We build automation for small and mid-size injection moulding shops, and they keep asking us for a robot that takes the parts out of the mould. I want a six-axis jointed arm that stands on the floor beside the machine and comes complete: foot, air valves for the tool, and a first gripper. Plan on 300 a year. The first job is two trim strips, 385 by 40 mm and 70 g each, lying side by side 145 mm apart, with their sprues.

It has to carry 16 kg at the wrist, gripper included, with the load's centre up to 150 mm in front of the tool face. Reach is 1610 mm from the turning axis to the middle of the wrist, and it must serve the full circle round its foot. Give me at least 140°/s in the three big joints and 280°/s in the wrist, and have it come back to a point within 0.1 mm. It runs three shifts in oil mist and plastic dust. If the control fails at full speed, the machine itself must still stop the three big joints. The end that goes into the mould will get hit one day, and the shop's own fitter should have the robot running again within a shift.

Customers bring it in with a small fork-lift, so keep the whole thing under 420 kg. The foot gets 850 mm square of floor, not counting the duct for the cables. Our control cabinet stands apart and feeds it from three-phase 400 V: one motor cable with a size 16 B plug, one data cable with an M17 plug, fieldbus on M12, and 6 bar air in an 8 mm tube. The tool face must be ISO 9409-1-50-7-M6, so that customers' own grippers fit.

**Design reasoning**

**What the shoulder has to hold**

The 16 kg and the 1610 mm settle most of this arm, so I start at the shoulder. I set its axis 260 mm in front of the turning axis, then take 680 mm to the elbow and 670 mm to the wrist centre. For first masses I estimate 25 kg for the link arm, 43 kg for the forearm centred about on the elbow, 12 kg for the wrist, and 10 kg for valves and lines riding near the elbow. Stretched out level, the shoulder holds 9.81 × (25×0.34 + 53×0.68 + 12×1.23 + 16×1.66) = 840 Nm.

The alternative is a shoulder on the turning axis with two links of 805 mm. The same sum then gives 990 Nm, before the longer links gain weight. The reducer I have in mind is rated at 1080 Nm, so the offset shoulder keeps 22% in hand and the other one 8%.

That reducer is a bought two-stage cycloidal unit of ratio 125. A planetary gearhead with a plain output shaft would need a separate large bearing for the tilting load; this unit has its own pair of angular contact bearings, and the next link bolts straight to its output. An 11 Nm motor gives 11 × 125 × 0.8 = 1100 Nm, so the reducer sets the limit. A1 gets the same set. It holds no weight, but swings about 140 kg m² of arm and load at full stretch, and 1080 Nm brings that to 156°/s in 0.35 s. A3 holds 9.81 × (12×0.55 + 16×0.98) = 220 Nm against 490 Nm from a smaller reducer and a 6 Nm motor.

A2 has a weak spot. Lifting the stretched arm at full speed takes 840 × 2.72 / 0.8 = 2.9 kW from a 2.3 kW motor. The drive allows that for seconds, not for a whole shift.

**Keeping weight out of the wrist**

The three wrist motors weigh 3.5 kg each. At the wrist they would add about 80 Nm at the shoulder, so they sit behind the elbow and drive through three nested shafts. Two motors use toothed belts, and the third is in line. The innermost shaft is 11 mm thick and about 620 mm between supports. Alone it would whirl near 3500 rev/min, and A6 needs 615/6 × 41 = 4200, so a PTFE sleeve steadies it inside the middle shaft.

The load hangs 158 + 150 mm from the wrist centre, which makes 48 Nm. A4 gives 96 Nm and A5 78 Nm. A6 feels only what sits off its axis, and its 52 Nm would hold 16 kg at 0.33 m. The belts are tight. At peak torque the A6 belt carries 156 / (41 × 0.8 × 0.0199) = 239 N, and its 15 mm of width bear 268 N. At a peak of twice the reducer's 122 Nm, the 9 mm rear belt of A4 would carry 244 / (75 × 0.8 × 0.0239) = 170 N, against 161 N at the same load per millimetre, so the drive caps that peak at 200 Nm, or 139 N, and the belt has to be tested. Nested shafts also couple the wrist axes, which the controller has to work out.

The wrist gears run in oil behind lip seals and O-rings, and the wrist's own belts run in dry rooms under gasketed covers. That keeps the mist out as well.

**Castings where it moves, iron where it stands**

Column, link arm, forearm and wrist bodies are sand castings in A356. In iron with the same walls the link arm alone would weigh 66 kg and add about 140 Nm at A2. At 300 a year a die-casting tool for pieces this size has too little to do, and sand cores give closed hollow sections. The price is draft, machining stock and plugged core holes. The base frame doesn't move, so it is ductile iron.

The pedestal is welded S235, a 760 mm square floor plate under a 536 mm riser. Its top is drilled and reamed after welding, so the weld can't shift the foot's pins. Guards, connector housing and duct are laser-cut and bent or rolled sheet. The conduit clamps are moulded in PA6, because each robot takes 24 pieces in seven shapes. Shafts, pinions and small fittings are turned or milled.

**A full circle, and still a stop**

A fixed block and a 26 mm lug can't give a full turn. With a 22 mm block at 228 mm radius they take 48/228 rad, or 12°, and leave 348°. So the lug under the column meets a dog that tips over in a pocket, and the joint ends only at ±186°. I estimate 500 J at full speed and load. The dog absorbs it by bending and is then replaced, and after such a blow the column must be checked for cracks.

A2 and A3 run lugs of the link arm against polyurethane buffers. For A2 I estimate 58 kN at 174 mm radius, or 10 kNm. With 1.1 kNm of dead weight, over anchors 690 mm apart, that is about 8 kN on each of two M20 anchors.

**Lines that bend with the arm**

The harness loops round the base's neck inside a sheet drum. It then climbs to the forearm in two conduits, one for the motor and resolver cables, the other for air and fieldbus. The lower clamp on the link arm grips them and the upper one only guides, so A3 bends 933 and 1113 mm of conduit rather than a short piece. Even so I estimate bends of 55 and 68 mm radius with the elbow folded fully back, where 122 and 149 mm would be proper. The tool hose is similar at the ends of A4, about 36 mm against 85 mm. Worn air lines would stop the cell, and worn motor cables could make the forearm live. So A3 may fold only until its conduits bend at 122 and 149 mm, and A4 may turn only until the hose bends at 85 mm, angles to be worked out. A rotary feed-through carries air and signals across A6.

The valve box stands on the forearm, so the tool lines stay short. The gripper is a 30 mm aluminium profile with two suction cups and two rests for each strip, and two sprue grippers. A cup that is 34 mm wide inside its lip pulls 45 N at half a bar of vacuum, and a strip weighs 0.7 N.

**Building it and getting it back to work**

The pedestal is anchored first. Base and column are joined on the bench and bolted down, followed by the A1 motor, the A2 drive and the link arm. The forearm comes as a finished unit with its motors, tensioned belts and wrist. The harness is fed from the base toward the wrist, one plug at a time through each wall, into open clamps; the drum closes once it is laid. Then come oil, earth test and mastering.

The wrist is an exchange unit. It sits on a 62 mm pilot and a dowel, four slanted M8 screws hold it from outside, and its shafts plug into the drives. Zero notches let the fitter master A4 to A6 again with a gauge key.

**Check against the brief**

- Payload 16 kg, centre 150 mm out: met for holding torque at every axis, on estimated masses.
- Reach: met, 260 + 680 + 670 = 1610 mm.
- Full circle: met, A1 turns ±185°.
- Speed: geared for 156°/s in the big joints and 330°/s or more in the wrist. Motor heat over three shifts, A2 above all, and the life of reducers and belts have to be worked out from a cell's cycle, then tested. If A2's motor runs too hot, it must grow.
- Return within 0.1 mm: to be tested.
- Oil mist and dust: not met. Wrist and board box are sealed, and the hand cover lies on a 1 mm gasket. The connector housing has none and opens into the drum, so its data and fieldbus sockets have sealed backs, as the motor socket has. The valve box still lets mist in, as its hood stands on a bare 1.5 mm edge. A seat for a gasket has to be worked out there, with seals at the two ports in the floor and a way out for the valves' exhaust air. To be tested.
- Stopping without the control: not met where the tool plug strikes before A3's buffer; buffers and dog are sized on estimates, to be tested. Those leave out a motor that still pushes: at A2 its peak of 2700 Nm adds 280 J over the buffer's 18 mm, on top of 500 J. Buffers, dog and what bears them must be sized for that before release.
- Wrist changed within a shift: to be tested.
- Mass under 420 kg: about 385 kg by estimate, of which the pedestal's plates are 132 kg. That leaves only 8%, so the parts' masses must be added up before release, and the robot is to be weighed.
- Fork-lift: the column has four M12 threads for a lifting bracket, which isn't in the model yet and has to be worked out with them.
- Foot within 850 mm: met, 760 mm.
- 400 V, 16 B, M17, M12, 8 mm air: met.
- Tool face ISO 9409-1-50-7-M6: not met for all grippers, as a plate that reaches more than 35 mm from the axis needs an opening for the feed-through's outlet. The tool flange must grow until the outlet leaves sideways behind its face, which loads A5 more.
- Two strips with sprues: cups and sprue grippers are placed for them; the grip is to be tested.

Some poses stay forbidden. With the link arm laid fully back, the tool plug reaches the cable guard behind the column about 50° before A3 is fully folded. A failed control can't prevent that, so A3's stop must come earlier by those 50° and by what the buffers of A2 and A3 give, and A2's be checked against the valve box. The valve box's seal, the longer tool flange, the lifting bracket, stops sized for a motor that still pushes, A3's earlier stop and the limits of A3 and A4 for their lines aren't in the model below yet, and all of them hold up its release. With A4 wound far and A5 bent far at once, the hose can lie in the wrist's way. Gripper and valve box can also meet other links before A2, A3 or A5 reach their ends. The controller has to keep out of all these corners.

design.py (build123d, millimetres) builds the pieces and their assembly, and ends with product, the parts list, where each made piece names the folder of its shop programs. Its other words: bodies: what moves as one, the first standing still; joins: how the copies of a body hold; joints: a tree, each at 0 in the pose drawn; stops: copies that meet at the end of a range; couples: gears, screws, belts and cables; followers: pushed along until they touch; order: each copy with the way it comes from, and how far; show: about six seconds of the product at work; stands: false if it is held, hung or bolted down; mounted: what a wall, door or bench holds; pushed: stays until it is moved on; yearly: how many are made in a year; spec: the ratings, loads, sizes and flows of such a product; drives: what moves each axis; tools: tool points with their payload; harnesses: wires and cables with their ends, holds and runs, cut to length. Part 1 of 6:

FILE: design.py
"""Six-axis demoulding robot, 16 kg, 1610 reach, on its pedestal, with valve box and gripper."""
import math
from bisect import bisect
from collections import namedtuple
from functools import cache
from itertools import accumulate

from build123d import *


PX, NX, PY, NY, PZ, NZ = (1, 0, 0), (-1, 0, 0), (0, 1, 0), (0, -1, 0), (0, 0, 1), (0, 0, -1)

# Machined features. Each lies in a face that looks along way, at the coordinate level; its points are in the two other coordinates.
Flat = namedtuple("Flat", "name way level corners rise")  # all that stands up to rise over the floor is milled away
Bore = namedtuple("Bore", "name way level centre steps")  # steps of (diameter, depth), with a lead-in chamfer
Holes = namedtuple("Holes", "name way level points d depth kind sink fine", defaults=("drill", None, None))  # drill, ream, ream blind, tap or tap through; fine: a fine pitch
PITCH = {3: 0.5, 4: 0.7, 5: 0.8, 6: 1, 8: 1.25, 10: 1.5, 12: 1.75, 16: 2, 20: 2.5}
CLEAR = {3: 3.4, 4: 4.5, 5: 5.5, 6: 6.6, 8: 9, 10: 11, 12: 13.5, 16: 17.5, 20: 24}
LEAD_IN, STOCK, DRAFT, GRIP, SEAT_M5, PRESS_FIT, PLAY, LIP = 0.5, 3, 1.5, 0.05, 0.01, 0.025, 0.04, 1.4
BEARINGS = {"6000": (10, 26, 8), "6203": (17, 40, 12), "6805": (25, 37, 7), "6808": (40, 52, 7), "6809": (45, 58, 7)}  # all 2RS
SEAT = {number: outside + 0.03 for number, (_, outside, _) in BEARINGS.items()}  # a gap for retaining compound
CLINCH = {4: (5.4, 7.9, 2), 6: (8.7, 11, 4)}  # self-clinching nuts: hole, body, height


def polar(r, angle, centre=(0, 0)):
    return centre[0] + r * math.cos(math.radians(angle)), centre[1] + r * math.sin(math.radians(angle))


def ring(r, count, start=0, centre=(0, 0)):
    return [polar(r, start + 360 * k / count, centre) for k in range(count)]


def thirds(r, angles):
    return [polar(r, third + a) for third in (0, 120, 240) for a in angles]


def grid(us, vs):
    return [(u, v) for u in us for v in vs]


def oblong(u0, u1, v0, v1, r=0):
    return [(u0, v0, r), (u1, v0, r), (u1, v1, r), (u0, v1, r)]


def slot(centre, angle, travel, d):
    return tuple((*end, d / 2) for end in ring(travel, 2, angle, centre))


def sleeve(bore, outside, z0, z1, edge=0):
    return [(bore / 2, z0, -edge * bool(bore)), (outside / 2, z0, -edge), (outside / 2, z1, -edge), (bore / 2, z1, -edge * bool(bore))]


def spot(way, level, u=0, v=0):
    point = [u, v]
    point.insert([abs(c) for c in way].index(1), level)
    return Vector(*point)


def facing(way, level, u=0, v=0):
    """A place on a face, with z along way."""
    return Location(Plane(spot(way, level, u, v), x_dir=PY if way[0] else PX, z_dir=way))


def places(holes, lift=0):
    """Where the screws of these holes bear."""
    return [facing(holes.way, holes.level, *p) * Pos(0, 0, lift - (holes.sink[1] if holes.sink else 0)) for p in holes.points]


def pitch_of(holes):
    return holes.fine or PITCH.get(holes.d)


def oil_port(way, level, centre, depth):
    return Holes("oil port", way, level, [centre], 10, depth, "tap through", fine=1)


def zero_notch(way, level, start, end):
    return Flat("zero notch", way, level, ((*start, NOTCH_W / 2), (*end, NOTCH_W / 2)), 5)


# ---- Axes
PEDESTAL_H, SHOULDER_X, SHOULDER_Z, LINK_L, FLANGE_X = 120, 260, 675, 680, 158
WRIST_X, WRIST_Z = 661, 110  # 670 from the elbow to the wrist centre
POSE = {"A1": -7, "A2": -133, "A3": 119, "A4": 0, "A5": 16, "A6": 0}
# Those of the bare robot. In some poses valve box and gripper meet other links before A2, A3 or A5 end, and the controller keeps them apart.
RANGE = {"A1": (-185, 185), "A2": (-155, 35), "A3": (-130, 154), "A4": (-350, 350), "A5": (-130, 130), "A6": (-350, 350)}
SHOULDER, ELBOW = (SHOULDER_X, SHOULDER_Z), (LINK_L, 0)
# Mastering. At these angles a gauge pin drops through the cartridge of A1, A2 or A3 into a reamed hole in the next link.
# At 0 degrees a gauge key lies in the zero notches on both sides of A4, A5 or A6
MASTERING, GAUGE_PIN, NOTCH_W = {"A1": 32.5, "A2": -130, "A3": 100}, 4, 5
FLOOR = Location()
BASE = Pos(0, 0, PEDESTAL_H)
COLUMN = BASE * Rot(0, 0, POSE["A1"])
LINK = COLUMN * Pos(SHOULDER_X, 0, SHOULDER_Z) * Rot(0, POSE["A2"], 0)
ARM = LINK * Pos(LINK_L, 0, 0) * Rot(0, POSE["A3"], 0)
FORK = ARM * Pos(WRIST_X, 0, WRIST_Z)
SWING = FORK * Rot(0, POSE["A5"], 0)
TOOL = SWING * Pos(FLANGE_X, 0, 0)

# ---- Main reducers: z runs from the housing's seat toward the output
Reducer = namedtuple("Reducer", "body flange screw_r carrier module pin throw journal outer inner")
LARGE = Reducer(226, 284, 131, 200, 1.25, 6, 1.5, 24, thirds(90, (-28, -14, 0, 14, 28)), thirds(67, (-12, 12)))
SMALL = Reducer(164, 256, 117, 144, 1, 4.5, 1, 18, thirds(62, (-27, -9, 9, 27)), [])
PINION_Z, PLANET_Z, RING_PINS, CASE_SCREWS = 19, 59, 40, 16
MAIN_RATIO = 1 + RING_PINS * PLANET_Z / PINION_Z
SEAT_Y, SEAT_Z, OUTPUT, CASE_FLANGE, MOTOR_BACK = -95, 380, 66, 16, 95
SEAL_D, HUB_D, OIL_R, MOTOR_WALL = 62, 40, 71, 24
DRIVES = [COLUMN * facing(NZ, SEAT_Z), COLUMN * facing(NY, SEAT_Y, *SHOULDER), ARM * facing(NY, SEAT_Y)]
CARRIERS = [BASE * facing(NZ, SEAT_Z), LINK * facing(NY, SEAT_Y) * Rot(0, 0, 180), LINK * facing(NY, SEAT_Y, *ELBOW)]
DISC_PHASE, PINION_TEETH, PINION_HUB = 90 / (RING_PINS - 1), (-21, -7), (-89, -40)

# ---- Servo motors: z runs from the flange along the shaft
Motor = namedtuple("Motor", "square length spigot circle screw shaft reach key journal")
MAIN_MOTOR = Motor(126, 230, 110, 130, 8, 24, 50, 8, 30)
ELBOW_MOTOR = MAIN_MOTOR._replace(length=190)
WRIST_MOTOR = Motor(96, 155, 80, 100, 6, 14, 30, 5, 20)
MOTOR_FLANGE, MOTOR_PAD = 10, [(side * u, side * v, 11) for side in (1, -1) for u, v in ((49, -65), (65, -49), (65, 49), (49, 65), (0, 83))]


def gear_seat(name, gear, way, level, centre, reach, pad=MOTOR_PAD, oil=90):
    """Both sides of a housing between a reducer and its motor."""
    back, motor = tuple(-c for c in way), level - sum(way) * MOTOR_BACK
    return [Flat(f"{name} reducer face", way, level, [(*centre, reach)], STOCK + 13),
            Bore(f"{name} reducer seat", way, level, centre, [(gear.body, 9), (gear.carrier + 8, 22)]),
            Holes(f"{name} case screws", way, level, ring(gear.screw_r, CASE_SCREWS, 180 / CASE_SCREWS, centre), 8, 20, "tap"),
            Flat(f"{name} motor face", back, motor, [(centre[0] + u, centre[1] + v, r) for u, v, r in pad], STOCK + 1.5),
            Bore(f"{name} motor and seal seats", back, motor, centre, [(MAIN_MOTOR.spigot, 4), (SEAL_D, 16), (HUB_D + 8, MOTOR_WALL + 1)]),
            Holes(f"{name} motor screws", back, motor, ring(MAIN_MOTOR.circle / 2, 4, 45, centre), 8, 17, "tap"),
            Holes(f"{name} oil plugs", back, motor, ring(OIL_R, 2, oil, centre), 10, MOTOR_WALL, "tap through")]


# ---- Stops of A2 and A3. A lug of the link arm squeezes a buffer against a cast abutment; the buffer's screw only keeps it there, and a struck buffer is renewed.
# From full speed, reach and load A2 brings 500 J with its rotor and its fall. The buffer takes them in 18 mm with 58 kN, which every lug and abutment bears. A3 brings 125 J, in 9 mm.
Stop = namedtuple("Stop", "centre angle side")  # side: 1 where the lug comes from larger angles
BUFFER_R, BUFFER_W, BUFFER_L, BUFFER_PLATE, BUFFER_Y, LUG_TIP, OVERRUN = 174, 38, 40, 4, (-111, -81), -84, 1.5
SHOULDER_STOPS, ELBOW_STOPS = (Stop(SHOULDER, -49, 1), Stop(SHOULDER, 175, -1)), (Stop((0, 0), -5, -1), Stop((0, 0), 26, 1))
SHOULDER_STRUCK = [Stop((0, 0), s.angle + limit + s.side * OVERRUN, s.side) for s, limit in zip(SHOULDER_STOPS, RANGE["A2"][::-1])]  # as the link arm meets them
ELBOW_STRUCK = [Stop(ELBOW, s.angle - limit + s.side * OVERRUN, s.side) for s, limit in zip(ELBOW_STOPS, RANGE["A3"][::-1])]
BUFFER_THREAD = Holes("buffer screw", PZ, 0, [(0, 0)], 8, 14, "tap")


def off_seat(stop, r, rise=0):
    """A point that stands rise before the buffer's seat."""
    return polar(rise - BUFFER_L / 2, stop.angle + 90 * stop.side, polar(r, stop.angle, stop.centre))


def between(stops, *side):
    """An outline with the same corners (radius, rise) at both stops."""
    return [(*off_seat(stop, *corner), 5) for stop, corners in zip(stops, (side, side[::-1])) for corner in corners]


def buffer_place(stop):
    return facing(NY, sum(BUFFER_Y) / 2, *off_seat(stop, BUFFER_R)) * Rot(0, 0, stop.angle) * Rot(-90 * stop.side, 0, 0)


def buffer_seat(stop, run=BUFFER_L + 6):
    """Its wall takes the blow, and its floor keeps the buffer from turning."""
    return Flat("buffer seat", NY, BUFFER_Y[1], [(*off_seat(stop, BUFFER_R + u, v), r) for u, v, r in oblong(-26, 28, 0, run, 6.5)], BUFFER_Y[1] - BUFFER_Y[0] + 1)


SHOULDER_THREADS, ELBOW_THREADS = ([(buffer_place(stop), BUFFER_THREAD) for stop in stops] for stops in (SHOULDER_STOPS, ELBOW_STOPS))

# ---- Wall holes of the cable set. A grommet's hole is drawn out to one side, so that an M23 plug, 28 across, passes beside the conduit
GROMMET_D, PLUG_WAY, GROMMET_RIM, COLUMN_EGG, ARM_EGG = 48, 32, 3.5, 34, 28  # 74 long for conduit 42.6, and 68 for conduit 32.2
ENTRY_D, ENTRY_SPAN, ENTRY_T = 54, 76, 5  # where a conduit ends in a flanged elbow, the plugs pass beside the bare bundle
ENTRY_MOUTH, ENTRY_GRIP = Pos(0, 0, 11) * Rot(0, 45, 0), 20


def entry_outline(centre=(0, 0), angle=0, grow=0):
    return tuple((*polar(side * ENTRY_SPAN / 2, angle, centre), r + grow) for side, r in ((-1, 7), (0, 31), (1, 7)))


def entry_cuts(level, centre, angle):
    return [Flat("elbow face", NY, level, entry_outline(centre, angle, 2), STOCK + 4), Bore("elbow seat", NY, level, centre, [(ENTRY_D, 40)]),
            Holes("elbow screws", NY, level, ring(ENTRY_SPAN / 2, 2, angle, centre), 5, 9, "tap")]


def egg(reach, centre=(0, 0), angle=0, grow=0):
    return (*centre, GROMMET_D / 2 + grow), (*polar(reach, angle, centre), PLUG_WAY / 2 + grow)


# ---- Pedestal
PLATE_W, PLATE_T, RISER_W, RISER_T, RISER_BEND = 760, 20, 536, 8, 12
ANCHORS = Holes("anchor holes", PZ, PLATE_T, grid((-345, 345), (-345, 345)), CLEAR[20], PLATE_T)  # all anchors are drawn without their part in the concrete
FOOT_BOLTS, FOOT_PINS = thirds(238, (-8, 8)), [polar(238, a) for a in (120, 240)]
FOOT_PIN_D, DIAMOND_SHANK, PIN_SUNK = 12, 8, 18
RISER_CUTS = [Holes("foot bolts", PZ, PEDESTAL_H, FOOT_BOLTS, 16, PLATE_T, "tap through"), Holes("round pin", PZ, PEDESTAL_H, FOOT_PINS[:1], FOOT_PIN_D, PLATE_T, "ream"),
              Holes("diamond pin", PZ, PEDESTAL_H, FOOT_PINS[1:], DIAMOND_SHANK, PLATE_T, "ream")]

# ---- Base frame
FOOT_R, FOOT_T, DRUM_R, DRUM_T, DRUM_Z, HOOP_T = 258, 25, 211.5, 1.5, (39, 394), 6
DECK_Z, NECK_TOP, POST_X, POST_Y, POST_TOP = 58, SEAT_Z - OUTPUT, (-252, -204), 103, 270
BOX_SCREWS = [(-238, 252), (-218, 252), (-218, 76)]
STOP_X, STOP_FEET, RAIL_BUSH = -231, (-71, 83), (22, 10)  # the bushes' diameter, and their depth in base and rail
RAIL_THREADS = Holes("stop rail screws", PZ, POST_TOP, grid([STOP_X], STOP_FEET), 16, 46, "tap")
POST_SEATS, RAIL_SEATS = ([Bore("bush seat", way, POST_TOP, p, [(RAIL_BUSH[0], RAIL_BUSH[1] + more)]) for p in RAIL_THREADS.points] for way, more in ((PZ, 0), (NZ, 0.5)))
TRUNK_SPAN, LOOP_R, LOW_CLAMP, HIGH_CLAMP, TOP_CLAMP = 44, 175, 120, 55, 138  # the cable loop in the drum
GUIDE_R, GUIDE_ENDS, GUIDE_TURNS = 203, (-73.9, 73.9), (-74, 74)  # the guide's halves go in round the laid loop, and stand between pins and drum
GUIDE_PINS = Holes("guide pins", PZ, DECK_Z + 1, [polar(GUIDE_R - 3.3, turn + a) for turn in GUIDE_TURNS for a in (-64, 64)], 6, 9, "ream blind")
FOOT_HOLES = Holes("foot bolts", PZ, FOOT_T + 8, FOOT_BOLTS, CLEAR[16], FOOT_T + 8, sink=(34, 14))  # the drum halves slide in over their heads
NECK_OUTER = Holes("outer carrier screws", NZ, NECK_TOP - 20, LARGE.outer, CLEAR[8], 20)
NECK_FACE = Flat("carrier screw face", NZ, NECK_OUTER.level, [(0, 0, 99)], STOCK + 1)  # inside the neck
NECK_INNER = Holes("inner carrier screws", NZ, NECK_TOP - 20, LARGE.inner, CLEAR[12], 20, sink=(20, 4))
DRUM_LOW, DRUM_HIGH = (49, (-20, 20, -80, 80, -140, 140)), (355, (-8, 8, -89, 89, -150, 134))  # height and angles of the screws
DRUM_SCREWS = [(a, z) for z, angles in (DRUM_LOW, DRUM_HIGH) for a in angles]
DRUM_THREADS = [(Rot(0, 0, a), Holes("drum screw", PX, DRUM_R, [(0, z)], 5, 10 if z < DECK_Z else HOOP_T + 1, "tap" if z < DECK_Z else "tap through")) for a, z in DRUM_SCREWS]
BASE_EARTH = Holes("earth screws", PZ, DECK_Z - 1, grid([-172], (-8, 12)), 6, 10, "tap through")
DRAIN_Z = 15  # a hose leads the oil of A1 from the bottom of its reducer out through the foot
DRAIN_CUTS = [Holes("drain nipple", PY, FOOT_R, [(0, DRAIN_Z)], 12, 20, "tap"), Holes("drain passage", PY, FOOT_R, [(0, DRAIN_Z)], 10, 60)]
BASE_CUTS = [*[Flat("foot pad", NZ, 0, [(*polar(r, third + a), 11) for r, a in ((200, -19), (272, -15), (272, 15), (200, 19))], STOCK + 1) for third in (0, 120, 240)],
             NECK_OUTER, NECK_INNER, Holes("locating pins", NZ, 0, FOOT_PINS, FOOT_PIN_D + PLAY, FOOT_T + 8, "ream"),
             Flat("neck", PZ, NECK_TOP + 3, [(0, 0, 124)], STOCK + 1), Bore("carrier seat", PZ, NECK_TOP + 3, (0, 0), [(LARGE.carrier, 3)]), FOOT_HOLES,
             RAIL_THREADS, Holes("drain opening", PZ, NECK_TOP, [(0, 0)], 24, 20),
             Flat("clamp seat", PZ, DECK_Z - 1, [(*polar(LOOP_R - 8, LOW_CLAMP), 34)], 4),
             Holes("clamp screws", PZ, DECK_Z - 1, ring(TRUNK_SPAN / 2, 2, LOW_CLAMP, polar(LOOP_R - 8, LOW_CLAMP)), 4, 11, "tap through"),
             Flat("earth seat", PZ, BASE_EARTH.level, tuple((*p, 22) for p in BASE_EARTH.points), 4), BASE_EARTH,
             Flat("gate face", NZ, 24, oblong(-290, -264, -32, 32, 11), 28), GUIDE_PINS]
BASE_SEATS = [NECK_FACE, Flat("post tops", PZ, POST_TOP, oblong(-266, -190, -124, 124, 12), STOCK + 1), *POST_SEATS]
BASE_FIXING = Holes("fixture and drain holes", PZ, DECK_Z + 2, ring(180, 4, 60), 6, 14)
POST_THREADS = [Holes("housing screws", way, way[1] * POST_Y, BOX_SCREWS, 6, 11, "tap") for way in (NY, PY)]

# ---- Column; rows: z, x from and to, y from and to, fullness of the far and the near side
DISC_R, DISC_Z, BARREL_R = 238, 398, 152
COLUMN_ROWS = [(406, -212, 226, -140, 64, 5, 3.4), (424, -200, 218, -126, 54, 6, 3.8), (450, -196, 222, -119, 50, 7, 4.4), (485, -194, 240, -113, 48, 7, 5), (520, -182, 272, -108, 46, 7, 5),
               (560, -143, 305, -102, 43, 7, 5), (620, -78, 330, -93, 39, 7, 5), (710, 32, 335, -81, 34, 7, 5), (755, 105, 330, -76, 32, 7, 5), (792, 182, 322, -72, 30, 7, 5)]
LIFT_PADS, LIFT_Y = (-100, 5), -134
WALL_Y, WALL_PASS, COLUMN_ENTRY = -108, ((86, 530), 255), ((196, 482), 100)  # centre, and the way of the plug's side or of the screws
TRAY_Z, RIM_CLAMP, CHIN_CLAMP, CHIN_Z, CHIN_ANGLE, TWIN_SPAN = 410, (-66, -187), (332, 8), 514, 75, 19
SHOULDER_POCKET = [(85, STOCK, 3), (89, -66, 10), (BARREL_R - 14, -66, 10), (BARREL_R - 12, 42), (BARREL_R - 13, 70), (0, 70), (0, STOCK)]
RIM_SEAT = Pos(*RIM_CLAMP, DISC_Z + 17 + RIM_CLAMP[1] / 50) * Rot(math.degrees(math.atan(1 / 50)), 0, -15)  # on the disc's draft
RIM_THREADS = (RIM_SEAT, Holes("rim clamp screws", PZ, 1, ring(TWIN_SPAN / 2, 2), 5, 15, "tap through"))
GUARD_SCREWS = Holes("guard screws", NX, -278, grid((-22, 22), [406]), 5, 11, "tap")
STOP_Y, LUG_X, LUG_W, LUG_Z, LUG_PAD = 6, (152, 218, DISC_R), 26, (368, 395.5, 412), 432  # the A1 lug is let into the disc, and its nose hangs outside the drum
LUG_SCREWS = grid((164, 184, 204), [-STOP_Y])  # the outer one ends in the front wall's foot
LUG_THREADS = [Holes("stop lug screws", NZ, LUG_Z[2], LUG_SCREWS[:2], 10, LUG_PAD - LUG_Z[2], "tap through"), Holes("outer stop lug screw", NZ, LUG_Z[2], LUG_SCREWS[2:], 10, 23, "tap")]
TURN_GAUGE, SHOULDER_GAUGE, ELBOW_GAUGE = (243, 157.5), (168, 220), (145, 230)  # radius and angle on column and arm housing
TURN_CARTRIDGE = Holes("gauge cartridge", PZ, TRAY_Z, [polar(*TURN_GAUGE)], 8, 12, "tap through")
SHOULDER_ZERO = Holes("zero hole", NY, -138, [polar(*SHOULDER_GAUGE, SHOULDER)], GAUGE_PIN, 10, "ream blind")
COLUMN_RIB = ((106, 487, 7), (147, 540, 7))
# Against the twist of A1 a web in the bay stands the shoulder on the reducer's flange, and the front wall thickens toward its foot
WEB_X, WEB_Y, WEB_BLEND, FRONT_HAUNCH = (121, 135), 36, 5, {424: 22, 450: 9}  # the haunch: what the wall gains at these heights
COLUMN_ABUTMENTS = [[(*off_seat(SHOULDER_STOPS[0], 135, 2 * STOCK), 5), (384, CHIN_Z - STOCK, 4), (225, CHIN_Z - STOCK, 5), (225, 540, 5)],
                    [(*off_seat(SHOULDER_STOPS[1], r, rise), 6) for r, rise in ((135, 2 * STOCK), (201, 2 * STOCK), (201, -28), (125, -55))]]
COLUMN_EARTH = Holes("earth screws", PZ, TRAY_Z, grid([150], (112, 132)), 6, 12, "tap through")
HANGING, STANDING = polar(LOOP_R, HIGH_CLAMP), polar(LOOP_R + 15, TOP_CLAMP)
COLUMN_CUTS = [*gear_seat("A1", LARGE, NZ, SEAT_Z, (0, 0), 156, oblong(-88, 88, -70, 124, 33), 0), *gear_seat("A2", LARGE, NY, SEAT_Y, SHOULDER, BARREL_R + 1),
               *[Flat("fork-lift pad", NY, LIFT_Y, oblong(x - 26, x + 26, 470, 578, 12), STOCK + 1) for x in LIFT_PADS],
               Flat("grommet face", NY, WALL_Y, egg(COLUMN_EGG, *WALL_PASS, 6), STOCK + 6), Flat("grommet seat", NY, WALL_Y + 48, egg(COLUMN_EGG, *WALL_PASS), 48), *entry_cuts(WALL_Y, *COLUMN_ENTRY),
               Flat("zero face", NY, SHOULDER_ZERO.level, [(*SHOULDER_ZERO.points[0], 16)], STOCK + 1), SHOULDER_ZERO,
               Flat("gauge seat", PZ, TRAY_Z, [(*TURN_CARTRIDGE.points[0], 14)], 5), TURN_CARTRIDGE,
               Flat("cable slot", NZ, DISC_Z + 18, [(*polar(r, a), 18) for r, a in ((160, 72), (217, 74), (224, 121), (166, 123))], 19),
               Flat("guard seat", NZ, DISC_Z + 18, oblong(-304, GUARD_SCREWS.level, -60, 60, 11), 19), GUARD_SCREWS,
               Flat("stop lug pocket", NZ, LUG_Z[2], oblong(LUG_X[0] - 1, LUG_X[2] + 6, -STOP_Y - LUG_W / 2 - PLAY, LUG_W / 2 + PLAY - STOP_Y, 9), LUG_Z[2] - DISC_Z + 1), *LUG_THREADS,
               Flat("hanging clamp seat", NZ, DISC_Z + 1, [(*HANGING, 35)], 22), Holes("hanging clamp screws", NZ, DISC_Z + 1, ring(TRUNK_SPAN / 2, 2, HIGH_CLAMP, HANGING), 4, 14, "tap through"),
               Flat("standing clamp seat", PZ, TRAY_Z, [(*STANDING, 35)], 5), Holes("standing clamp screws", PZ, TRAY_Z, ring(TRUNK_SPAN / 2, 2, TOP_CLAMP - 20, STANDING), 4, 12, "tap through"),
               Flat("shoulder clamp seat", NZ, CHIN_Z, oblong(274, 412, -24, 40, 11), STOCK + 3), Holes("shoulder clamp screws", NZ, CHIN_Z, ring(TWIN_SPAN / 2, 2, CHIN_ANGLE, CHIN_CLAMP), 5, 12, "tap"),
               Flat("earth seat", PZ, TRAY_Z, tuple((*p, 22) for p in COLUMN_EARTH.points), 5), COLUMN_EARTH,
               Holes("fork-lift threads", NY, LIFT_Y, grid(LIFT_PADS, (499, 547)), 12, 18, "tap"),
               buffer_seat(SHOULDER_STOPS[0]), buffer_seat(SHOULDER_STOPS[1], BUFFER_L + 25)]

# ---- Link arm; rows: x, z from and to, y from and to, fullness of the inner and the outer side
LINK_PARTING, LINK_WALL, DISH_Y, LINK_SEAT = -152, 10, -190, SEAT_Y - OUTPUT
LINK_ROWS = [(0, -132, 132, -222, -115, 8, 5), (90, -127, 127, -227, -115, 7, 4.2), (190, -118, 118, -231, -115, 6, 3.2), (350, -106, 106, -231, -115, 6, 3),
             (520, -95, 95, -231, -115, 6, 3.1), (600, -98, 98, -228, -115, 7, 4), (LINK_L, -104, 104, -222, -115, 8, 5)]
LINK_CLAMPS, LINK_CLAMP_Y, LINK_CLAMP_Z, STACK_SPAN, CORE_HOLES = (200, 548), -226, 12, 74, (255, 425)
SHOULDER_OUTER = Holes("outer A2 screws", NY, DISH_Y, [(-u, v) for u, v in LARGE.outer], CLEAR[8], 29, sink=(17, 10))
SHOULDER_INNER = Holes("inner A2 screws", NY, DISH_Y, [(-u, v) for u, v in LARGE.inner], CLEAR[12], 29, sink=(25, 14.5))
ELBOW_SCREWS = Holes("A3 screws", NY, DISH_Y, [(LINK_L + u, v) for u, v in SMALL.outer], CLEAR[8], 29, sink=(17, 10))
LINK_GAUGES = [Holes("gauge cartridge", NY, -163, [polar(SHOULDER_GAUGE[0], SHOULDER_GAUGE[1] + MASTERING["A2"])], 8, 22, "tap through"),
               Holes("gauge cartridge", NY, -130, [polar(ELBOW_GAUGE[0], ELBOW_GAUGE[1] - MASTERING["A3"], ELBOW)], 8, 13, "tap through")]  # each in a cast ear
EAR_Y = -165
SHOULDER_LUG = between(SHOULDER_STRUCK, (153, BUFFER_L - 1), (212, BUFFER_L - 1))
ELBOW_LUG = [*between(ELBOW_STRUCK, (159, BUFFER_L - 1), (198, BUFFER_L - 1)), (LINK_L - 160, 4, 60)]
LUG_PADS, LUG_BLEND = [(-143, oblong(110, 222, -48, 48, 12)), (-135, oblong(466, 600, -58, 62, 12))], 4
LINK_CUTS = [*[Bore("carrier seat", PY, LINK_SEAT + 3, (x, 0), [(gear.carrier, 3)]) for x, gear in ((0, LARGE), (LINK_L, SMALL))],
             *[Flat("reducer recess", PY, LINK_SEAT + 3, [(x, 0, gear.body / 2 + 2)], STOCK + 4) for x, gear in ((0, LARGE), (LINK_L, SMALL))],
             *[cut for x in CORE_HOLES for cut in (Flat("core plug face", PY, -117, [(x, 0, 36)], 3), Bore("core plug seat", PY, -117, (x, 0), [(62, 12)]))],
             SHOULDER_OUTER, SHOULDER_INNER, ELBOW_SCREWS, *[Flat("gauge seat", NY, hole.level, [(*hole.points[0], 9.5)], hole.level - EAR_Y + 1) for hole in LINK_GAUGES], *LINK_GAUGES,
             *[Flat("clamp seat", NY, LINK_CLAMP_Y, oblong(x - 21, x + 21, -80, 90, 11), 8) for x in LINK_CLAMPS],
             Holes("clamp screws", NY, LINK_CLAMP_Y, grid(LINK_CLAMPS, (LINK_CLAMP_Z - STACK_SPAN / 2, LINK_CLAMP_Z + STACK_SPAN / 2)), 6, 14, "tap")]

# ---- Arm housing; rows: x, z from and to, y from and to, fullness of the far and the near side
ARM_REAR, ARM_FRONT, ARM_WALL, NECK_R, ARM_TOP = -133, 342, 7, 70, 184
ARM_ROWS = [(-126, -44, 160, -52, 46, 6, 6), (-85, -88, 175, -66, 58, 6, 6), (-40, -116, 179, -71, 62, 6, 6), (10, -122, 180, -72, 63, 6, 6), (90, -100, 180, -72, 64, 5, 5),
            (190, -32, 180, -71, 67, 3.6, 3.6), (275, 32, 180, -70, 70, 2.3, 2.3), (305, 40, 180, -70, 70, 2, 2), (ARM_FRONT + STOCK, 40, 180, -70, 70, 2, 2)]
BELT_CASE = [(-58, -50, 14), (0, -53, 200), (52, -51, 20), (154, 20, 20), (154, 134, 20), (52, 167, 40), (0, 169, 200), (-58, 166, 14)]
BELT_ROOM = [(-42, -34, 12), (0, -37, 150), (46, -35, 14), (138, 29, 14), (138, 122, 14), (48, 151, 30), (0, 153, 150), (-42, 150, 12)]
PLATE_SCREWS = [(-50, 58), (-48, -41), (58, -37), (142, 22), (76, 150), (0, 161), (-50, 130)]
PLATE_DOWELS = Holes("motor plate dowels", NX, ARM_REAR, [(-50, 94), (112, 139)], 6, 10, "ream blind")  # they hold the A6 motor on the line of the pulley bearings
WRIST_MOTORS = [(0, 5), (100, 78), (0, WRIST_Z)]  # A4, A5, A6
STAND_X, STAND_Y = (-72, 150), (-34, 14)
ARM_ENTRY, COVER_PASS, ARM_PAD_Y, HAND_HOLE, HAND_Y, HOSE_X = ((222, 57), 95), ((212, 62), 140), -78, (196, 76), 72, 300
HAND_FACE = HAND_Y - 1  # the hand cover's gasket lies between
ARM_ABUTMENT, ABUTMENT_FOOT, ABUTMENT_PAD = (between(ELBOW_STOPS, *side) for side in (((115, STOCK + 2), (198, STOCK + 2)), ((110, 60), (196, 2)), ((80, 26), (204, 26))))
ABUTMENT_PAD_Y = -50  # inside the shell, where it ties the abutment to the reducer's ring
BULKHEAD, PULLEY_SEAT, HAND_SCREWS = (-62, -46), (-94, -52), ring(56, 6, 0, HAND_HOLE)
PULLEY_RELIEF = Flat("pulley screw relief", NX, -91, [(*WRIST_MOTORS[0], 9)], STOCK + 1)  # in the cored wall before the A4 motor's pulley
BELT_WINDOW = Bore("belt window", PZ, 157, (-110, 62), [(30, 18)])  # for the tension meter
HOSE_SCREWS = Holes("hose bracket screws", NY, ARM_PAD_Y, grid((HOSE_X - 18, HOSE_X + 18), [WRIST_Z]), 6, 16, "tap through")
ELBOW_ZERO = Holes("zero hole", NY, -112, [polar(*ELBOW_GAUGE)], GAUGE_PIN, 10, "ream blind")
# The wrist is an exchange unit: it sits on a pilot and a dowel, and four slanted screws hold it from outside
NECK, NECK_WALL, NECK_PILOT, NECK_PIN = facing(PX, ARM_FRONT, 0, WRIST_Z), 16, 62, polar(56, 225)
NECK_SLANTS = [Rot(0, 0, a) * Pos(52, 0, 0) * Rot(0, 35, 0) for a in range(0, 360, 90)]
NECK_SCREW = Holes("wrist screw", PZ, 42, [(0, 0)], CLEAR[8], 46, sink=(14, 30))
NECK_THREADS = [(NECK * slant, Holes("wrist screw", PZ, 3, [(0, 0)], 8, 26, "tap through")) for slant in NECK_SLANTS]
REAR_CLAMP_AT = (-120, 77)
REAR_CLAMP = Holes("cable clamp screws", PY, 154, ring(TRUNK_SPAN / 2, 2, 90, REAR_CLAMP_AT), 4, 16, "tap through")
ARM_EARTH = REAR_CLAMP._replace(name="earth screw", points=[(-122, 118)], d=6, depth=20)
ARM_FIXING = Holes("fixture holes", PY, 76, [(25, 158), (146, 14), (262, 128)], 6, 190)  # closed by flush plugs
ARM_PLUGS = [facing(way, y, *p) for way, levels in ((NY, (-64, BUFFER_Y[0], -67)), (PY, (56, 65, 67))) for y, p in zip(levels, ARM_FIXING.points)]
ARM_CUTS = [*gear_seat("A3", SMALL, NY, SEAT_Y, (0, 0), 134), *map(buffer_seat, ELBOW_STOPS),
            Flat("rear face", NX, ARM_REAR, oblong(-72, 168, -66, 182, 12), 9), Holes("motor plate screws", NX, ARM_REAR, PLATE_SCREWS, 6, 13, "tap"), PLATE_DOWELS,
            *entry_cuts(ARM_PAD_Y, *ARM_ENTRY),
            Flat("hose bracket pad", NY, ARM_PAD_Y, oblong(HOSE_X - 38, HOSE_X + 38, 88, 132, 11), STOCK + 1), HOSE_SCREWS,
            Flat("zero face", NY, ELBOW_ZERO.level, [(*ELBOW_ZERO.points[0], 13)], STOCK + 1), ELBOW_ZERO, Flat("window face", PZ, BELT_WINDOW.level, [(*BELT_WINDOW.centre, 19)], 20), BELT_WINDOW,
            Flat("bearing boss", NX, PULLEY_SEAT[0], [(0, WRIST_Z, 38)], STOCK + 1), PULLEY_RELIEF,
            Bore("pulley bearing seat", NX, PULLEY_SEAT[0], (0, WRIST_Z), [(SEAT["6809"], PULLEY_SEAT[1] - PULLEY_SEAT[0]), (55, BULKHEAD[1] - PULLEY_SEAT[0] + 1)]),
            Flat("neck face", PX, ARM_FRONT, [(0, WRIST_Z, 82)], STOCK + 4), Bore("wrist pilot", PX, ARM_FRONT, (0, WRIST_Z), [(NECK_PILOT, NECK_WALL + 1)]),
            Holes("wrist dowel", PX, ARM_FRONT, [(NECK_PIN[0], WRIST_Z + NECK_PIN[1])], 6 + PLAY, NECK_WALL, "ream"),
            Flat("hand hole face", PY, HAND_FACE, [(*HAND_HOLE, 72)], STOCK + 2), Holes("hand cover screws", PY, HAND_FACE, HAND_SCREWS, 5, 10, "tap"), REAR_CLAMP, ARM_EARTH,
            *[Flat("valve box pad", PZ, ARM_TOP, oblong(x - 34, x + 34, -66, 46, 12), 6) for x in STAND_X], Holes("stand screws", PZ, ARM_TOP, grid(STAND_X, STAND_Y), 6, 11, "tap")]

# ---- Wrist, from its centre; rows as for the arm housing
FORK_REAR, CHEEK_IN, BELT_FLOOR, CHEEK_OUT, COVER_T = -226, 50, 57, 84, 5
BEND_BEVEL, ROLL_BEVEL = -175, -112.5  # cross shafts of A5 and A6
FORK_ROWS = [(FORK_REAR - STOCK, -68, 68, -68, 68, 2, 2), (-212, -67, 67, -68, 68, 2.1, 2.1), (-175, -61, 61, -69, 69, 2.9, 2.9), (-135, -57, 57, -69, 69, 4, 4), (-100, -55, 55, -60, 60, 4, 4), (-70, -48, 48, -48, 48, 4, 4)]
CHEEK = [(BEND_BEVEL, 0, 46), (-140, 0, 52), (12, 0, 52)]
CHEEK_ROOM = [(BEND_BEVEL, 0, 35), (-140, 0, 40), (12, 0, 40)]
COVER_SCREWS = [*grid((-160, -108, -56, -4), (-45, 45)), *[polar(40.5, a, (BEND_BEVEL, 0)) for a in (145, 215)], *[polar(46, a, (12, 0)) for a in (-35, 35)]]
CARTRIDGE_D, CARTRIDGE_SCREWS, SLEEVE_D = 40, [polar(28, a) for a in (60, 120, 240, 300)], 48
HAND_BODY, HAND_FLANGE, HAND_CASE, HAND_CARRIER, HAND_OUT, HAND_PILOT = 78, 100, ring(44.5, 12, 15), ring(25, 8, 22.5), 10, 30
ROLL_SCREWS, ROLL_NOTCH, BEND_NOTCH = ring(38, 8, 22.5), 65.5, 48.5
# Toothed idlers inside the belts, at the middle of their 14 mm stroke; the whole stroke takes up 2.2 mm of the A5 belt and 3.4 mm of the A6 belt
IDLER_THROW, IDLER_H, IDLER_Z, IDLER_TEETH, IDLER_BORE = 7, 23, 11, 20, 22
IDLER_THREADS = [Holes("idler screw", NY, -BELT_FLOOR, [(BEND_BEVEL / 2, IDLER_Z)], 5, 8.5, "tap"), Holes("idler screw", PY, BELT_FLOOR, [(ROLL_BEVEL / 2, -IDLER_Z)], 5, 7, "tap through")]
FORK_PORTS = [oil_port(way, way[2] * 60, (-160, 0), 19) for way in (NZ, PZ)]
BEND_SCREWS = Holes("A5 carrier screws", NY, -BELT_FLOOR, HAND_CARRIER, CLEAR[5], 8)
FORK_CUTS = [*[cut for way in (NY, PY) for cut in (Flat("cover face", way, way[1] * CHEEK_OUT, oblong(-234, 78, -64, 64, 12), STOCK + 1),
                                                   Flat("belt room", way, way[1] * BELT_FLOOR, tuple(CHEEK_ROOM), CHEEK_OUT - BELT_FLOOR),
                                                   Holes("cover screws", way, way[1] * CHEEK_OUT, COVER_SCREWS, 4, 9, "tap"))],
             *[cut for way, x in ((NY, BEND_BEVEL), (PY, ROLL_BEVEL), (PY, 0)) for cut in (
                 Bore("cartridge seat", way, way[1] * BELT_FLOOR, (x, 0), [(CARTRIDGE_D, 16)]),
                 Holes("cartridge screws", way, way[1] * BELT_FLOOR, [(x + u, v) for u, v in CARTRIDGE_SCREWS], 4, 8, "tap"))],
             Bore("centring bush seat", NY, -BELT_FLOOR, (0, 0), [(HAND_PILOT, 12)]), BEND_SCREWS, *IDLER_THREADS,
             Flat("carrier face", PX, -38, oblong(-CHEEK_IN, -24, -50, 50, 11), 76),
             Flat("rear face", NX, FORK_REAR, [(0, 0, 80)], STOCK + 1), Bore("sleeve seat", NX, FORK_REAR, (0, 0), [(56, 4), (SLEEVE_D, 30)]),
             Holes("A4 carrier screws", NX, FORK_REAR, ROLL_SCREWS, 6, 15, "tap"),
             zero_notch(PZ, ROLL_NOTCH, (FORK_REAR - 4, 0), (FORK_REAR + 12, 0)), zero_notch(PZ, BEND_NOTCH, (0, CHEEK_IN - 3), (0, CHEEK_IN + 12))]
SWING_BUFFER_X = 62
NOSE_R, NOSE_X, NOSE_SEAT, HUB_Y = 56, 130, 122, (HAND_OUT - CHEEK_IN, 48)
TORQUE_THREADS = Holes("torque arm screws", PY, NOSE_R - 2, grid((104, 116), [0]), 4, 7.5, "tap")
SWING_CUTS = [Flat("reducer face", NY, HUB_Y[0], [(0, 0, 53)], 12), Bore("A5 reducer seat", NY, HUB_Y[0], (0, 0), [(HAND_BODY, 18.5), (58, 66)]),
              Holes("A5 case screws", NY, HUB_Y[0], HAND_CASE, 4, 10, "tap"),
              Flat("bearing face", PY, HUB_Y[1], [(0, 0, 53)], STOCK + 1), Bore("trunnion bearing seat", PY, HUB_Y[1], (0, 0), [(SEAT["6808"], 8), (48, 23)]),
              Flat("nose", PX, NOSE_X, [(0, 0, 68)], STOCK + 1),
              Bore("A6 reducer and cartridge seats", PX, NOSE_X, (0, 0), [(HAND_FLANGE + 1, NOSE_X - NOSE_SEAT), (HAND_BODY, 28), (72, NOSE_X - BELT_FLOOR), (CARTRIDGE_D, 110)]),
              Holes("A6 case screws", PX, NOSE_SEAT, HAND_CASE, 4, 10, "tap"), Holes("cartridge screws", PX, BELT_FLOOR, CARTRIDGE_SCREWS, 4, 8, "tap"),
              *[cut for way in (NZ, PZ) for cut in (Flat("buffer seat", way, way[2] * 46, [(SWING_BUFFER_X, 0, 10)], 5), Holes("buffer stud", way, way[2] * 46, [(SWING_BUFFER_X, 0)], 4, 6.5, "tap"))],
              Flat("torque arm seat", PY, TORQUE_THREADS.level, oblong(92, NOSE_X + 12, -18, 18, 9), 3), TORQUE_THREADS,
              *[Flat("scallop", PX, NOSE_X - 7, [(*p, 4)], 7) for p in ring(NOSE_R + 1, 12, 15)],
              zero_notch(PZ, BEND_NOTCH, (0, 32), (0, HUB_Y[1] + 3)), zero_notch(PZ, NOSE_R - 3, (NOSE_X - 12, 0), (NOSE_X + 4, 0))]
SWING_PORTS = [oil_port(way, way[2] * level, (x, 0), depth) for x, level, depth in ((0, 52, 24), (95, NOSE_R, 21)) for way in (NZ, PZ)]  # the rooms of A5 and A6

HOUSING_L, ROLL_D, ROLL_L, NECK_STEP = WRIST_X + FORK_REAR - ARM_FRONT, 124, 62, -35
ROLL_CASE = Holes("A4 case screws", NZ, -HOUSING_L, ring(55, 8, 22.5), CLEAR[6], HOUSING_L - ROLL_L, sink=(11, 7))
HOUSING_CUTS = [ROLL_CASE, Holes("wrist dowel", NZ, -HOUSING_L, [NECK_PIN], 6, 10, "ream blind"), zero_notch(PY, ROLL_NOTCH, (0, -14), (0, 2))]
HOUSING_SCREWS = [(Pos(0, 0, -HOUSING_L) * slant, NECK_SCREW) for slant in NECK_SLANTS]
HOUSING_PORTS = [(Rot(0, 0, a), oil_port(PX, NECK_R, (0, -76), 12)._replace(kind="tap")) for a in (-45, 45)]
HOUSING_PASSAGES = [(turn, Holes("oil passage", PX, NECK_R, port.points, 6, 51)) for turn, port in HOUSING_PORTS]
HOUSING_PROFILE = [(23.5, -HOUSING_L - 6, -0.5), ((NECK_PILOT - PLAY) / 2, -HOUSING_L - 6, -1), ((NECK_PILOT - PLAY) / 2, -HOUSING_L), (NECK_R, -HOUSING_L, -1), (NECK_R, NECK_STEP), (NECK_R - 1, NECK_STEP),
                   (NECK_R - 1, -2, -1), (ROLL_D / 2, -2, -1), (ROLL_D / 2, -ROLL_L), (50, -ROLL_L), (50, -ROLL_L - 4), (20, -ROLL_L - 4), (20, 1 - HOUSING_L), (23.5, 1 - HOUSING_L)]
HOUSING_ENDS = (-HOUSING_L - 6, -2)
HOUSING_OUTSIDE = [(0, HOUSING_ENDS[0] - STOCK), (NECK_R + 2.5, HOUSING_ENDS[0] - STOCK, 3), (NECK_R + 4.5, HOUSING_ENDS[1] + STOCK), (0, HOUSING_ENDS[1] + STOCK)]
HOUSING_CORE = [(0, 25), (ROLL_D / 2 - 4, 25), (ROLL_D / 2 - 2.5, HOUSING_ENDS[1] + STOCK), (ROLL_D / 2 - 4, STOCK - ROLL_L, 4), (0, STOCK - ROLL_L)]
FLANGE_L = FLANGE_X - NOSE_SEAT - HAND_OUT  # its face: ISO 9409-1-50-7-M6
# A rotary feed-through on the flange's neck takes air and signals across A6. Its inlet lies behind the wrist, and its outlet passes through the tool changer's plates
FEED_L, FEED_FLOAT, FEED_INLET, FEED_OUTLET, FEED_LOBE, FEED_SOCKET = 18, 0.15, (102, 0, -32), (32, 47), 44, 26
FEED_THREADS = Holes("torque arm screws", NZ, 0.5 - FEED_L, grid((68, 80), [0]), 4, 8, "tap")
PILOT_L = 2.8  # in the 4 mm pilots of the A5 and A6 carriers, where it squeezes an O-ring by a fifth
FLANGE_PROFILE = [(0, -PILOT_L), (HAND_PILOT / 2 - PLAY / 2, -PILOT_L, -0.5), (HAND_PILOT / 2 - PLAY / 2, 0), (49, 0, -1), (49, FLANGE_L - FEED_L, -1), (31.5, FLANGE_L - FEED_L), (31.5, FLANGE_L, -0.5),
                  (15.75, FLANGE_L, -0.5), (15.75, FLANGE_L - 6), (0, FLANGE_L - 6)]
TOOL_PIN, *TOOL_SCREWS = ring(25, 8, 90)
FLANGE_SCREWS = Holes("A6 carrier screws", PZ, FLANGE_L, HAND_CARRIER, CLEAR[5], FLANGE_L, sink=(9, 16))
FLANGE_CUTS = [FLANGE_SCREWS, Holes("tool screws", PZ, FLANGE_L, TOOL_SCREWS, 6, 12, "tap"), Holes("tool dowel", PZ, FLANGE_L, [TOOL_PIN], 6, FLANGE_L, "ream"), zero_notch(PY, 46.5, (0, -3), (0, 10))]
GASKET_T, COVER_EDGE, OIL_CAP = 0.5, 3, (-33, 0)
COVER_HOLES = Holes("screws", PZ, COVER_T, COVER_SCREWS, CLEAR[4], COVER_T, sink=(8.5, 2))
# A stay on the far cover holds the tool hose between A4 and A5. Two of the cover's screws are longer, and hold it
STAY_Y, STAY_SEAT, STAY_CLAMP = CHEEK_OUT + GASKET_T + COVER_T, Pos(24, 0, 44) * Rot(0, 45, 0), Pos(0, 140) * Rot(0, 0, 220)
STAY_SCREWS = [COVER_SCREWS[7], COVER_SCREWS[10]]
COVER_CUTS = [COVER_HOLES, Bore("cap seat", PZ, COVER_T, OIL_CAP, [(37, 1.5), (30, COVER_T + 0.5)])]

# ---- Wrist drive train. Mitre gears and cross shafts: z runs from the cones' apex. Long shafts and their pulleys: z is the arm's x
MITRE_MODULE, MITRE_TEETH, MITRE_FACE, MITRE_BACK, MITRE_HUB, MITRE_SCREW = 1.5, 24, 7.5, 30, 12.5, 25.5  # fork and swing body are two thirds full of oil, so they dip in every pose
BELT_PITCH, REAR_TEETH, CHEEK_TEETH, PITCH_LINE = 5, 30, 25, 0.57  # HTD 5M
REAR_BELT_W, CHEEK_BELT_W, CHEEK_BELT_Y = 9, 15, 71.8  # the peak torque of A6 pulls 239 N, and its belt bears 268 N
Key = namedtuple("Key", "width length depth rise")  # DIN 6885, 3 high; depth in the shaft, rise in the hub
SMALL_KEY, PULLEY_KEY, FLAT_KEY = Key(3, 10, 1.8, 1.4), Key(3, 16, 1.8, 1.4), Key(5, 12, 1.2, 2)
SEAT_R = {number: d / 2 for number, d in SEAT.items()}
CARTRIDGE_R, CARTRIDGE_GROOVE = CARTRIDGE_D / 2 - 0.005, (48, 50.6)
CARTRIDGE_PROFILE = [(SEAT_R["6000"], 31, -0.4), (CARTRIDGE_R, 31, -0.8), *zip((CARTRIDGE_R, 18.4, 18.4, CARTRIDGE_R), sorted(CARTRIDGE_GROOVE * 2)), (CARTRIDGE_R, BELT_FLOOR),
                     (33, BELT_FLOOR, -0.4), (33, 61, -0.4), (SEAT_R["6000"], 61, -0.4), (SEAT_R["6000"], 52), (11, 52, -0.5), (11, 39), (SEAT_R["6000"], 39)]
CARTRIDGE_HOLES = Holes("screws", PZ, 61, CARTRIDGE_SCREWS, CLEAR[4], 4)
Shaft = namedtuple("Shaft", "bore seat middle ends shoulders keys over", defaults=((SEAT_M5, SEAT_M5),))  # over: what the rear and the front seat have above their size
CROSS_SHAFT = Shaft(0, 10, 12, (13, 79.5), (39, 52), ((SMALL_KEY, 22), (PULLEY_KEY, 70)))
BEND_SHAFT = Shaft(0, 10, 12, (24, 79.5), (46.5, 52), ((SMALL_KEY, 35), (PULLEY_KEY, 70)))  # it hangs in the bearing of the centring bush and slides in the reducer
FLANGE_SHAFT = Shaft(0, 10, 12, (13, 126), (39, 52), ((SMALL_KEY, 22), (SMALL_KEY, 116)))
# The long shafts belong to the wrist. Their rear ends plug into the pulleys and the coupling; a support washer backs each front bearing.
INNER_SHAFT = Shaft(0, 10, 11, (-114, WRIST_X + ROLL_BEVEL - 13), (-90, WRIST_X + ROLL_BEVEL - 40), ((SMALL_KEY, -107), (SMALL_KEY, WRIST_X + ROLL_BEVEL - 22)))
MIDDLE_SHAFT = Shaft(12, 17, 18, (-97, WRIST_X + BEND_BEVEL - 13), (-58, WRIST_X + BEND_BEVEL - 44), ((FLAT_KEY, -80), (FLAT_KEY, WRIST_X + BEND_BEVEL - 22)))
OUTER_SHAFT = Shaft(19, 25, 26, (-59, WRIST_X + FORK_REAR - 24), (-33, ARM_FRONT - 12), ((FLAT_KEY, -48), (FLAT_KEY, WRIST_X + FORK_REAR - 52)), (SEAT_M5, PRESS_FIT))
INNER_SEAL = (14, 3)  # in the rear end of the middle shaft
# In the front of the A4 reducer's input a seal runs on the middle shaft. The input's keyway ends 20 mm short of the outer shaft's end, and that land is pressed with sealant.
OUTER_SEAL, ROLL_INPUT_FRONT, ROLL_KEYWAY_END = (30, 7), -8.1, -44
STEADY_X = (210, 250)  # a sleeve on the inner shaft keeps it from whirling in the middle one
Pulley = namedtuple("Pulley", "teeth rim bore hub key rise profile")


def pulley_r(teeth):
    return round(teeth * BELT_PITCH / math.tau - PITCH_LINE, 2)


def flanged_pulley(teeth, bore, hub_r, start, rim, key, rise, proud=0):
    r, end = pulley_r(teeth), rim[1] + proud
    return Pulley(teeth, rim, bore, (start, end), key, rise, [(bore / 2, start, -0.3), (hub_r, start), (hub_r, rim[0] - 1.2), (r + 2.5, rim[0] - 1.2), (r + 2.5, rim[0]), (r, rim[0]), (r, rim[1]),
                                                              *[(r - 6, rim[1]), (r - 6, end)] * bool(proud), (bore / 2, end, -0.3)])


REAR_R, ROLL_RIM, BEND_RIM, MOTOR_FACE = pulley_r(REAR_TEETH), (-110, -98), (-126, -114), ARM_REAR - 12
CHEEK_PULLEY = flanged_pulley(CHEEK_TEETH, 10, 7.3, 60, (64, 79), 3, PULLEY_KEY.rise, 1)

ROLL_MOTOR_PULLEY, BEND_MOTOR_PULLEY = (flanged_pulley(REAR_TEETH, 14, 14, 4, (a - MOTOR_FACE, b - MOTOR_FACE), 5, 2.3) for a, b in (ROLL_RIM, BEND_RIM))
# The A4 shaft pulley runs in two bearings in the arm housing, and the A5 shaft pulley in two inside it.
ROLL_BEARINGS, BEND_BEARINGS, BEND_HUB, ROLL_HUB = (PULLEY_SEAT[0], PULLEY_SEAT[1] - 7), (PULLEY_SEAT[0], -69), (-98, -62), (-60, -36)
BEND_PULLEY = Pulley(REAR_TEETH, BEND_RIM, 17, BEND_HUB, 5, FLAT_KEY.rise, [
    (13.5, BEND_RIM[0], -0.5), (REAR_R, BEND_RIM[0]), (REAR_R, BEND_RIM[1]), (16, BEND_RIM[1]), (16, PULLEY_SEAT[0] - 1), (14, PULLEY_SEAT[0] - 1), (14, PULLEY_SEAT[0]), (12.5 + SEAT_M5 / 2, PULLEY_SEAT[0]),
    (12.5 + SEAT_M5 / 2, BEND_HUB[1], -0.5), (8.5 + PLAY / 2, BEND_HUB[1], -1), (8.5 + PLAY / 2, BEND_HUB[0]), (13.5, BEND_HUB[0])])
ROLL_PULLEY = Pulley(REAR_TEETH, ROLL_RIM, 25, ROLL_HUB, 5, FLAT_KEY.rise, [
    (SEAT_R["6805"], ROLL_RIM[0], -0.5), (REAR_R, ROLL_RIM[0]), (REAR_R, ROLL_RIM[1]), (24.3, ROLL_RIM[1]), (24.3, PULLEY_SEAT[0]), (22.5 + SEAT_M5 / 2, PULLEY_SEAT[0]), (22.5 + SEAT_M5 / 2, PULLEY_SEAT[1] + 1, -0.5),
    (18, PULLEY_SEAT[1] + 1), (18, ROLL_HUB[1], -0.5), (12.5 + PLAY / 2, ROLL_HUB[1], -2), (12.5 + PLAY / 2, ROLL_HUB[0]), (17.3, ROLL_HUB[0]), (17.3, BEND_HUB[1]), (SEAT_R["6805"], BEND_HUB[1])])
ROLL_SPACER, BEND_SPACER = (sleeve(bore + 0.1, bore + 3.5, rear + 7, front, 0.3) for bore, (rear, front) in ((45, ROLL_BEARINGS), (25, BEND_BEARINGS)))
PLATE_OUTLINE = [(-58, -52, 14), (52, -52, 20), (154, 20, 20), (154, 134, 20), (52, 168, 40), (-58, 168, 14)]
PLATE_HOLES = Holes("plate screws", NX, MOTOR_FACE, PLATE_SCREWS, CLEAR[6], 12, sink=(11, 7))
PLATE_REAMED = Holes("dowel holes", NX, MOTOR_FACE, PLATE_DOWELS.points, PLATE_DOWELS.d + PLAY / 2, 12, "ream")
# The A4 and A5 motors slide 2 mm each way in slots, on nut strips: inward to fit their belts, outward to tension them
MOTOR_SLIDE, BELT_ANGLES = 2, [math.degrees(math.atan2(z - WRIST_Z, y)) for y, z in WRIST_MOTORS[:2]]
STRIP_SIZE, STRIP_PITCH = (10, 84, 8), WRIST_MOTOR.circle / 2 ** 0.5
STRIPS, STRIP_FLOOR = [p for c in WRIST_MOTORS[:2] for p in ring(STRIP_PITCH / 2, 2, 0, c)], ARM_REAR - STRIP_SIZE[2] - 0.2
STRIP_THREADS = Holes("motor screws", PZ, STRIP_SIZE[2], ring(STRIP_PITCH / 2, 2, 90), 6, STRIP_SIZE[2], "tap through")
PLATE_CUTS = [PLATE_HOLES, Bore("A6 motor seat", NX, MOTOR_FACE, WRIST_MOTORS[2], [(WRIST_MOTOR.spigot, 12.5)]),
              Holes("A6 motor screws", NX, MOTOR_FACE, ring(WRIST_MOTOR.circle / 2, 4, 45, WRIST_MOTORS[2]), 6, 12, "tap through"),
              *[Flat("motor slot", NX, ARM_REAR + 0.5, slot(p, a, MOTOR_SLIDE, d), 12.5) for c, a in zip(WRIST_MOTORS, BELT_ANGLES)
                for p, d in ((c, WRIST_MOTOR.spigot + 0.2), *[(p, CLEAR[6]) for p in ring(WRIST_MOTOR.circle / 2, 4, 45, c)])],
              *[Flat("nut strip pocket", PX, STRIP_FLOOR, oblong(y - 7.2, y + 7.2, z - 45.5, z + 45.5, 4.5), ARM_REAR - STRIP_FLOOR) for y, z in STRIPS]]

# ---- Conduits and their clamps; a clamp stands on z = 0 and its bores run along x
CONDUIT_BORES = {42.6: 32, 34.8: 26, 24.4: 18, 32.2: 24}
(SUPPLY_D, CONDUIT_D, HOSE_D, REAR_D), TRUNK_D = CONDUIT_BORES, 32.5
Clamp = namedtuple("Clamp", "sides height width bores screws screw crown sunk", defaults=(0, 0))  # crown: the radius that rounds its back; sunk: how deep its screws sit in that
TRUNK_CLAMP = Clamp((-27.5, 27.5), 25, 22, [(0, 25, TRUNK_D)], ring(TRUNK_SPAN / 2, 2, 90), 4)
RIM_TWIN = Clamp((-45, 52), 27, 30, [(-21.5, 27, CONDUIT_D), (25.5, 27, SUPPLY_D)], ring(TWIN_SPAN / 2, 2), 5, 24)
CHIN_TWIN = Clamp((-50, 58), 30, 32, [(-26, 30, CONDUIT_D), (30, 30, SUPPLY_D)], ring(TWIN_SPAN / 2, 2), 5, 27)
# The clamps on link arm and forearm take jaws. Those of the upper link clamp only guide the conduits, which tilt and slide in them, so that A3 bends the whole length from the lower clamp on.
JAW_SEATS, GLIDE_PLAY, JAW_FLANGE = {CONDUIT_D: 50, SUPPLY_D: 58}, 7, 1.5
JAW_SLANT = 20  # the lower clamp holds the inner conduit aslant, so that it bows over the shoulder's dish
STACK_FOOT = Clamp((-50, 50), 28, 28, [(0, 28, JAW_SEATS[CONDUIT_D])], ring(STACK_SPAN / 2, 2, 90), 6)
STACK_MIDDLE = Clamp((-46, 46), 57, 28, [(0, 0, JAW_SEATS[CONDUIT_D]), (0, 57, JAW_SEATS[SUPPLY_D])], STACK_FOOT.screws, 6)
STACK_CAP = Clamp((-46, 46), 36, 28, [(0, 36, JAW_SEATS[SUPPLY_D])], STACK_FOOT.screws, 6, 35, 24)
HOSE_CLAMP = Clamp((-29, 29), 16, 28, [(0, 16, HOSE_D)], ring(21, 2, 90), 6)
# The forearm's clamp points back at the valve box. The link arm clears it with the A3 buffer squeezed.
SHELF_SEAT, SHELF_T, SHELF_LEG = Pos(268, 0, 68) * Rot(0, 45, 0), 4, (-28, 30)
SHELF_CLAMP = Pos(0, -138) * Rot(0, 0, 140)

# ---- Boxes at the base
BOX_X, BOX_BOTTOM, BOX_T, PANEL_T, LOCK_WASHER = (-333, -192), 35, 2, 3, 0.7
BOX_TOP, PANEL_X = POST_TOP + BOX_T, BOX_X[0] - PANEL_T
PANEL_SCREWS, MOTOR_SOCKET, ROUND_SOCKETS = grid((-91, 91), (55, 150, 245)), (28, 135), [(-35, 218), (25, 222), (-35, 100)]
EARTH_STUDS, STUD_NUT = [(-30, 55), (-62, 55)], 5.2 + 2 * LOCK_WASHER  # a first nut locks each stud to the panel; a second holds one lug, the site's outside and the frame's inside
SOCKET_HOLES = grid((-16, 16), (-51.5, 51.5))  # size 16 B: 32 x 103
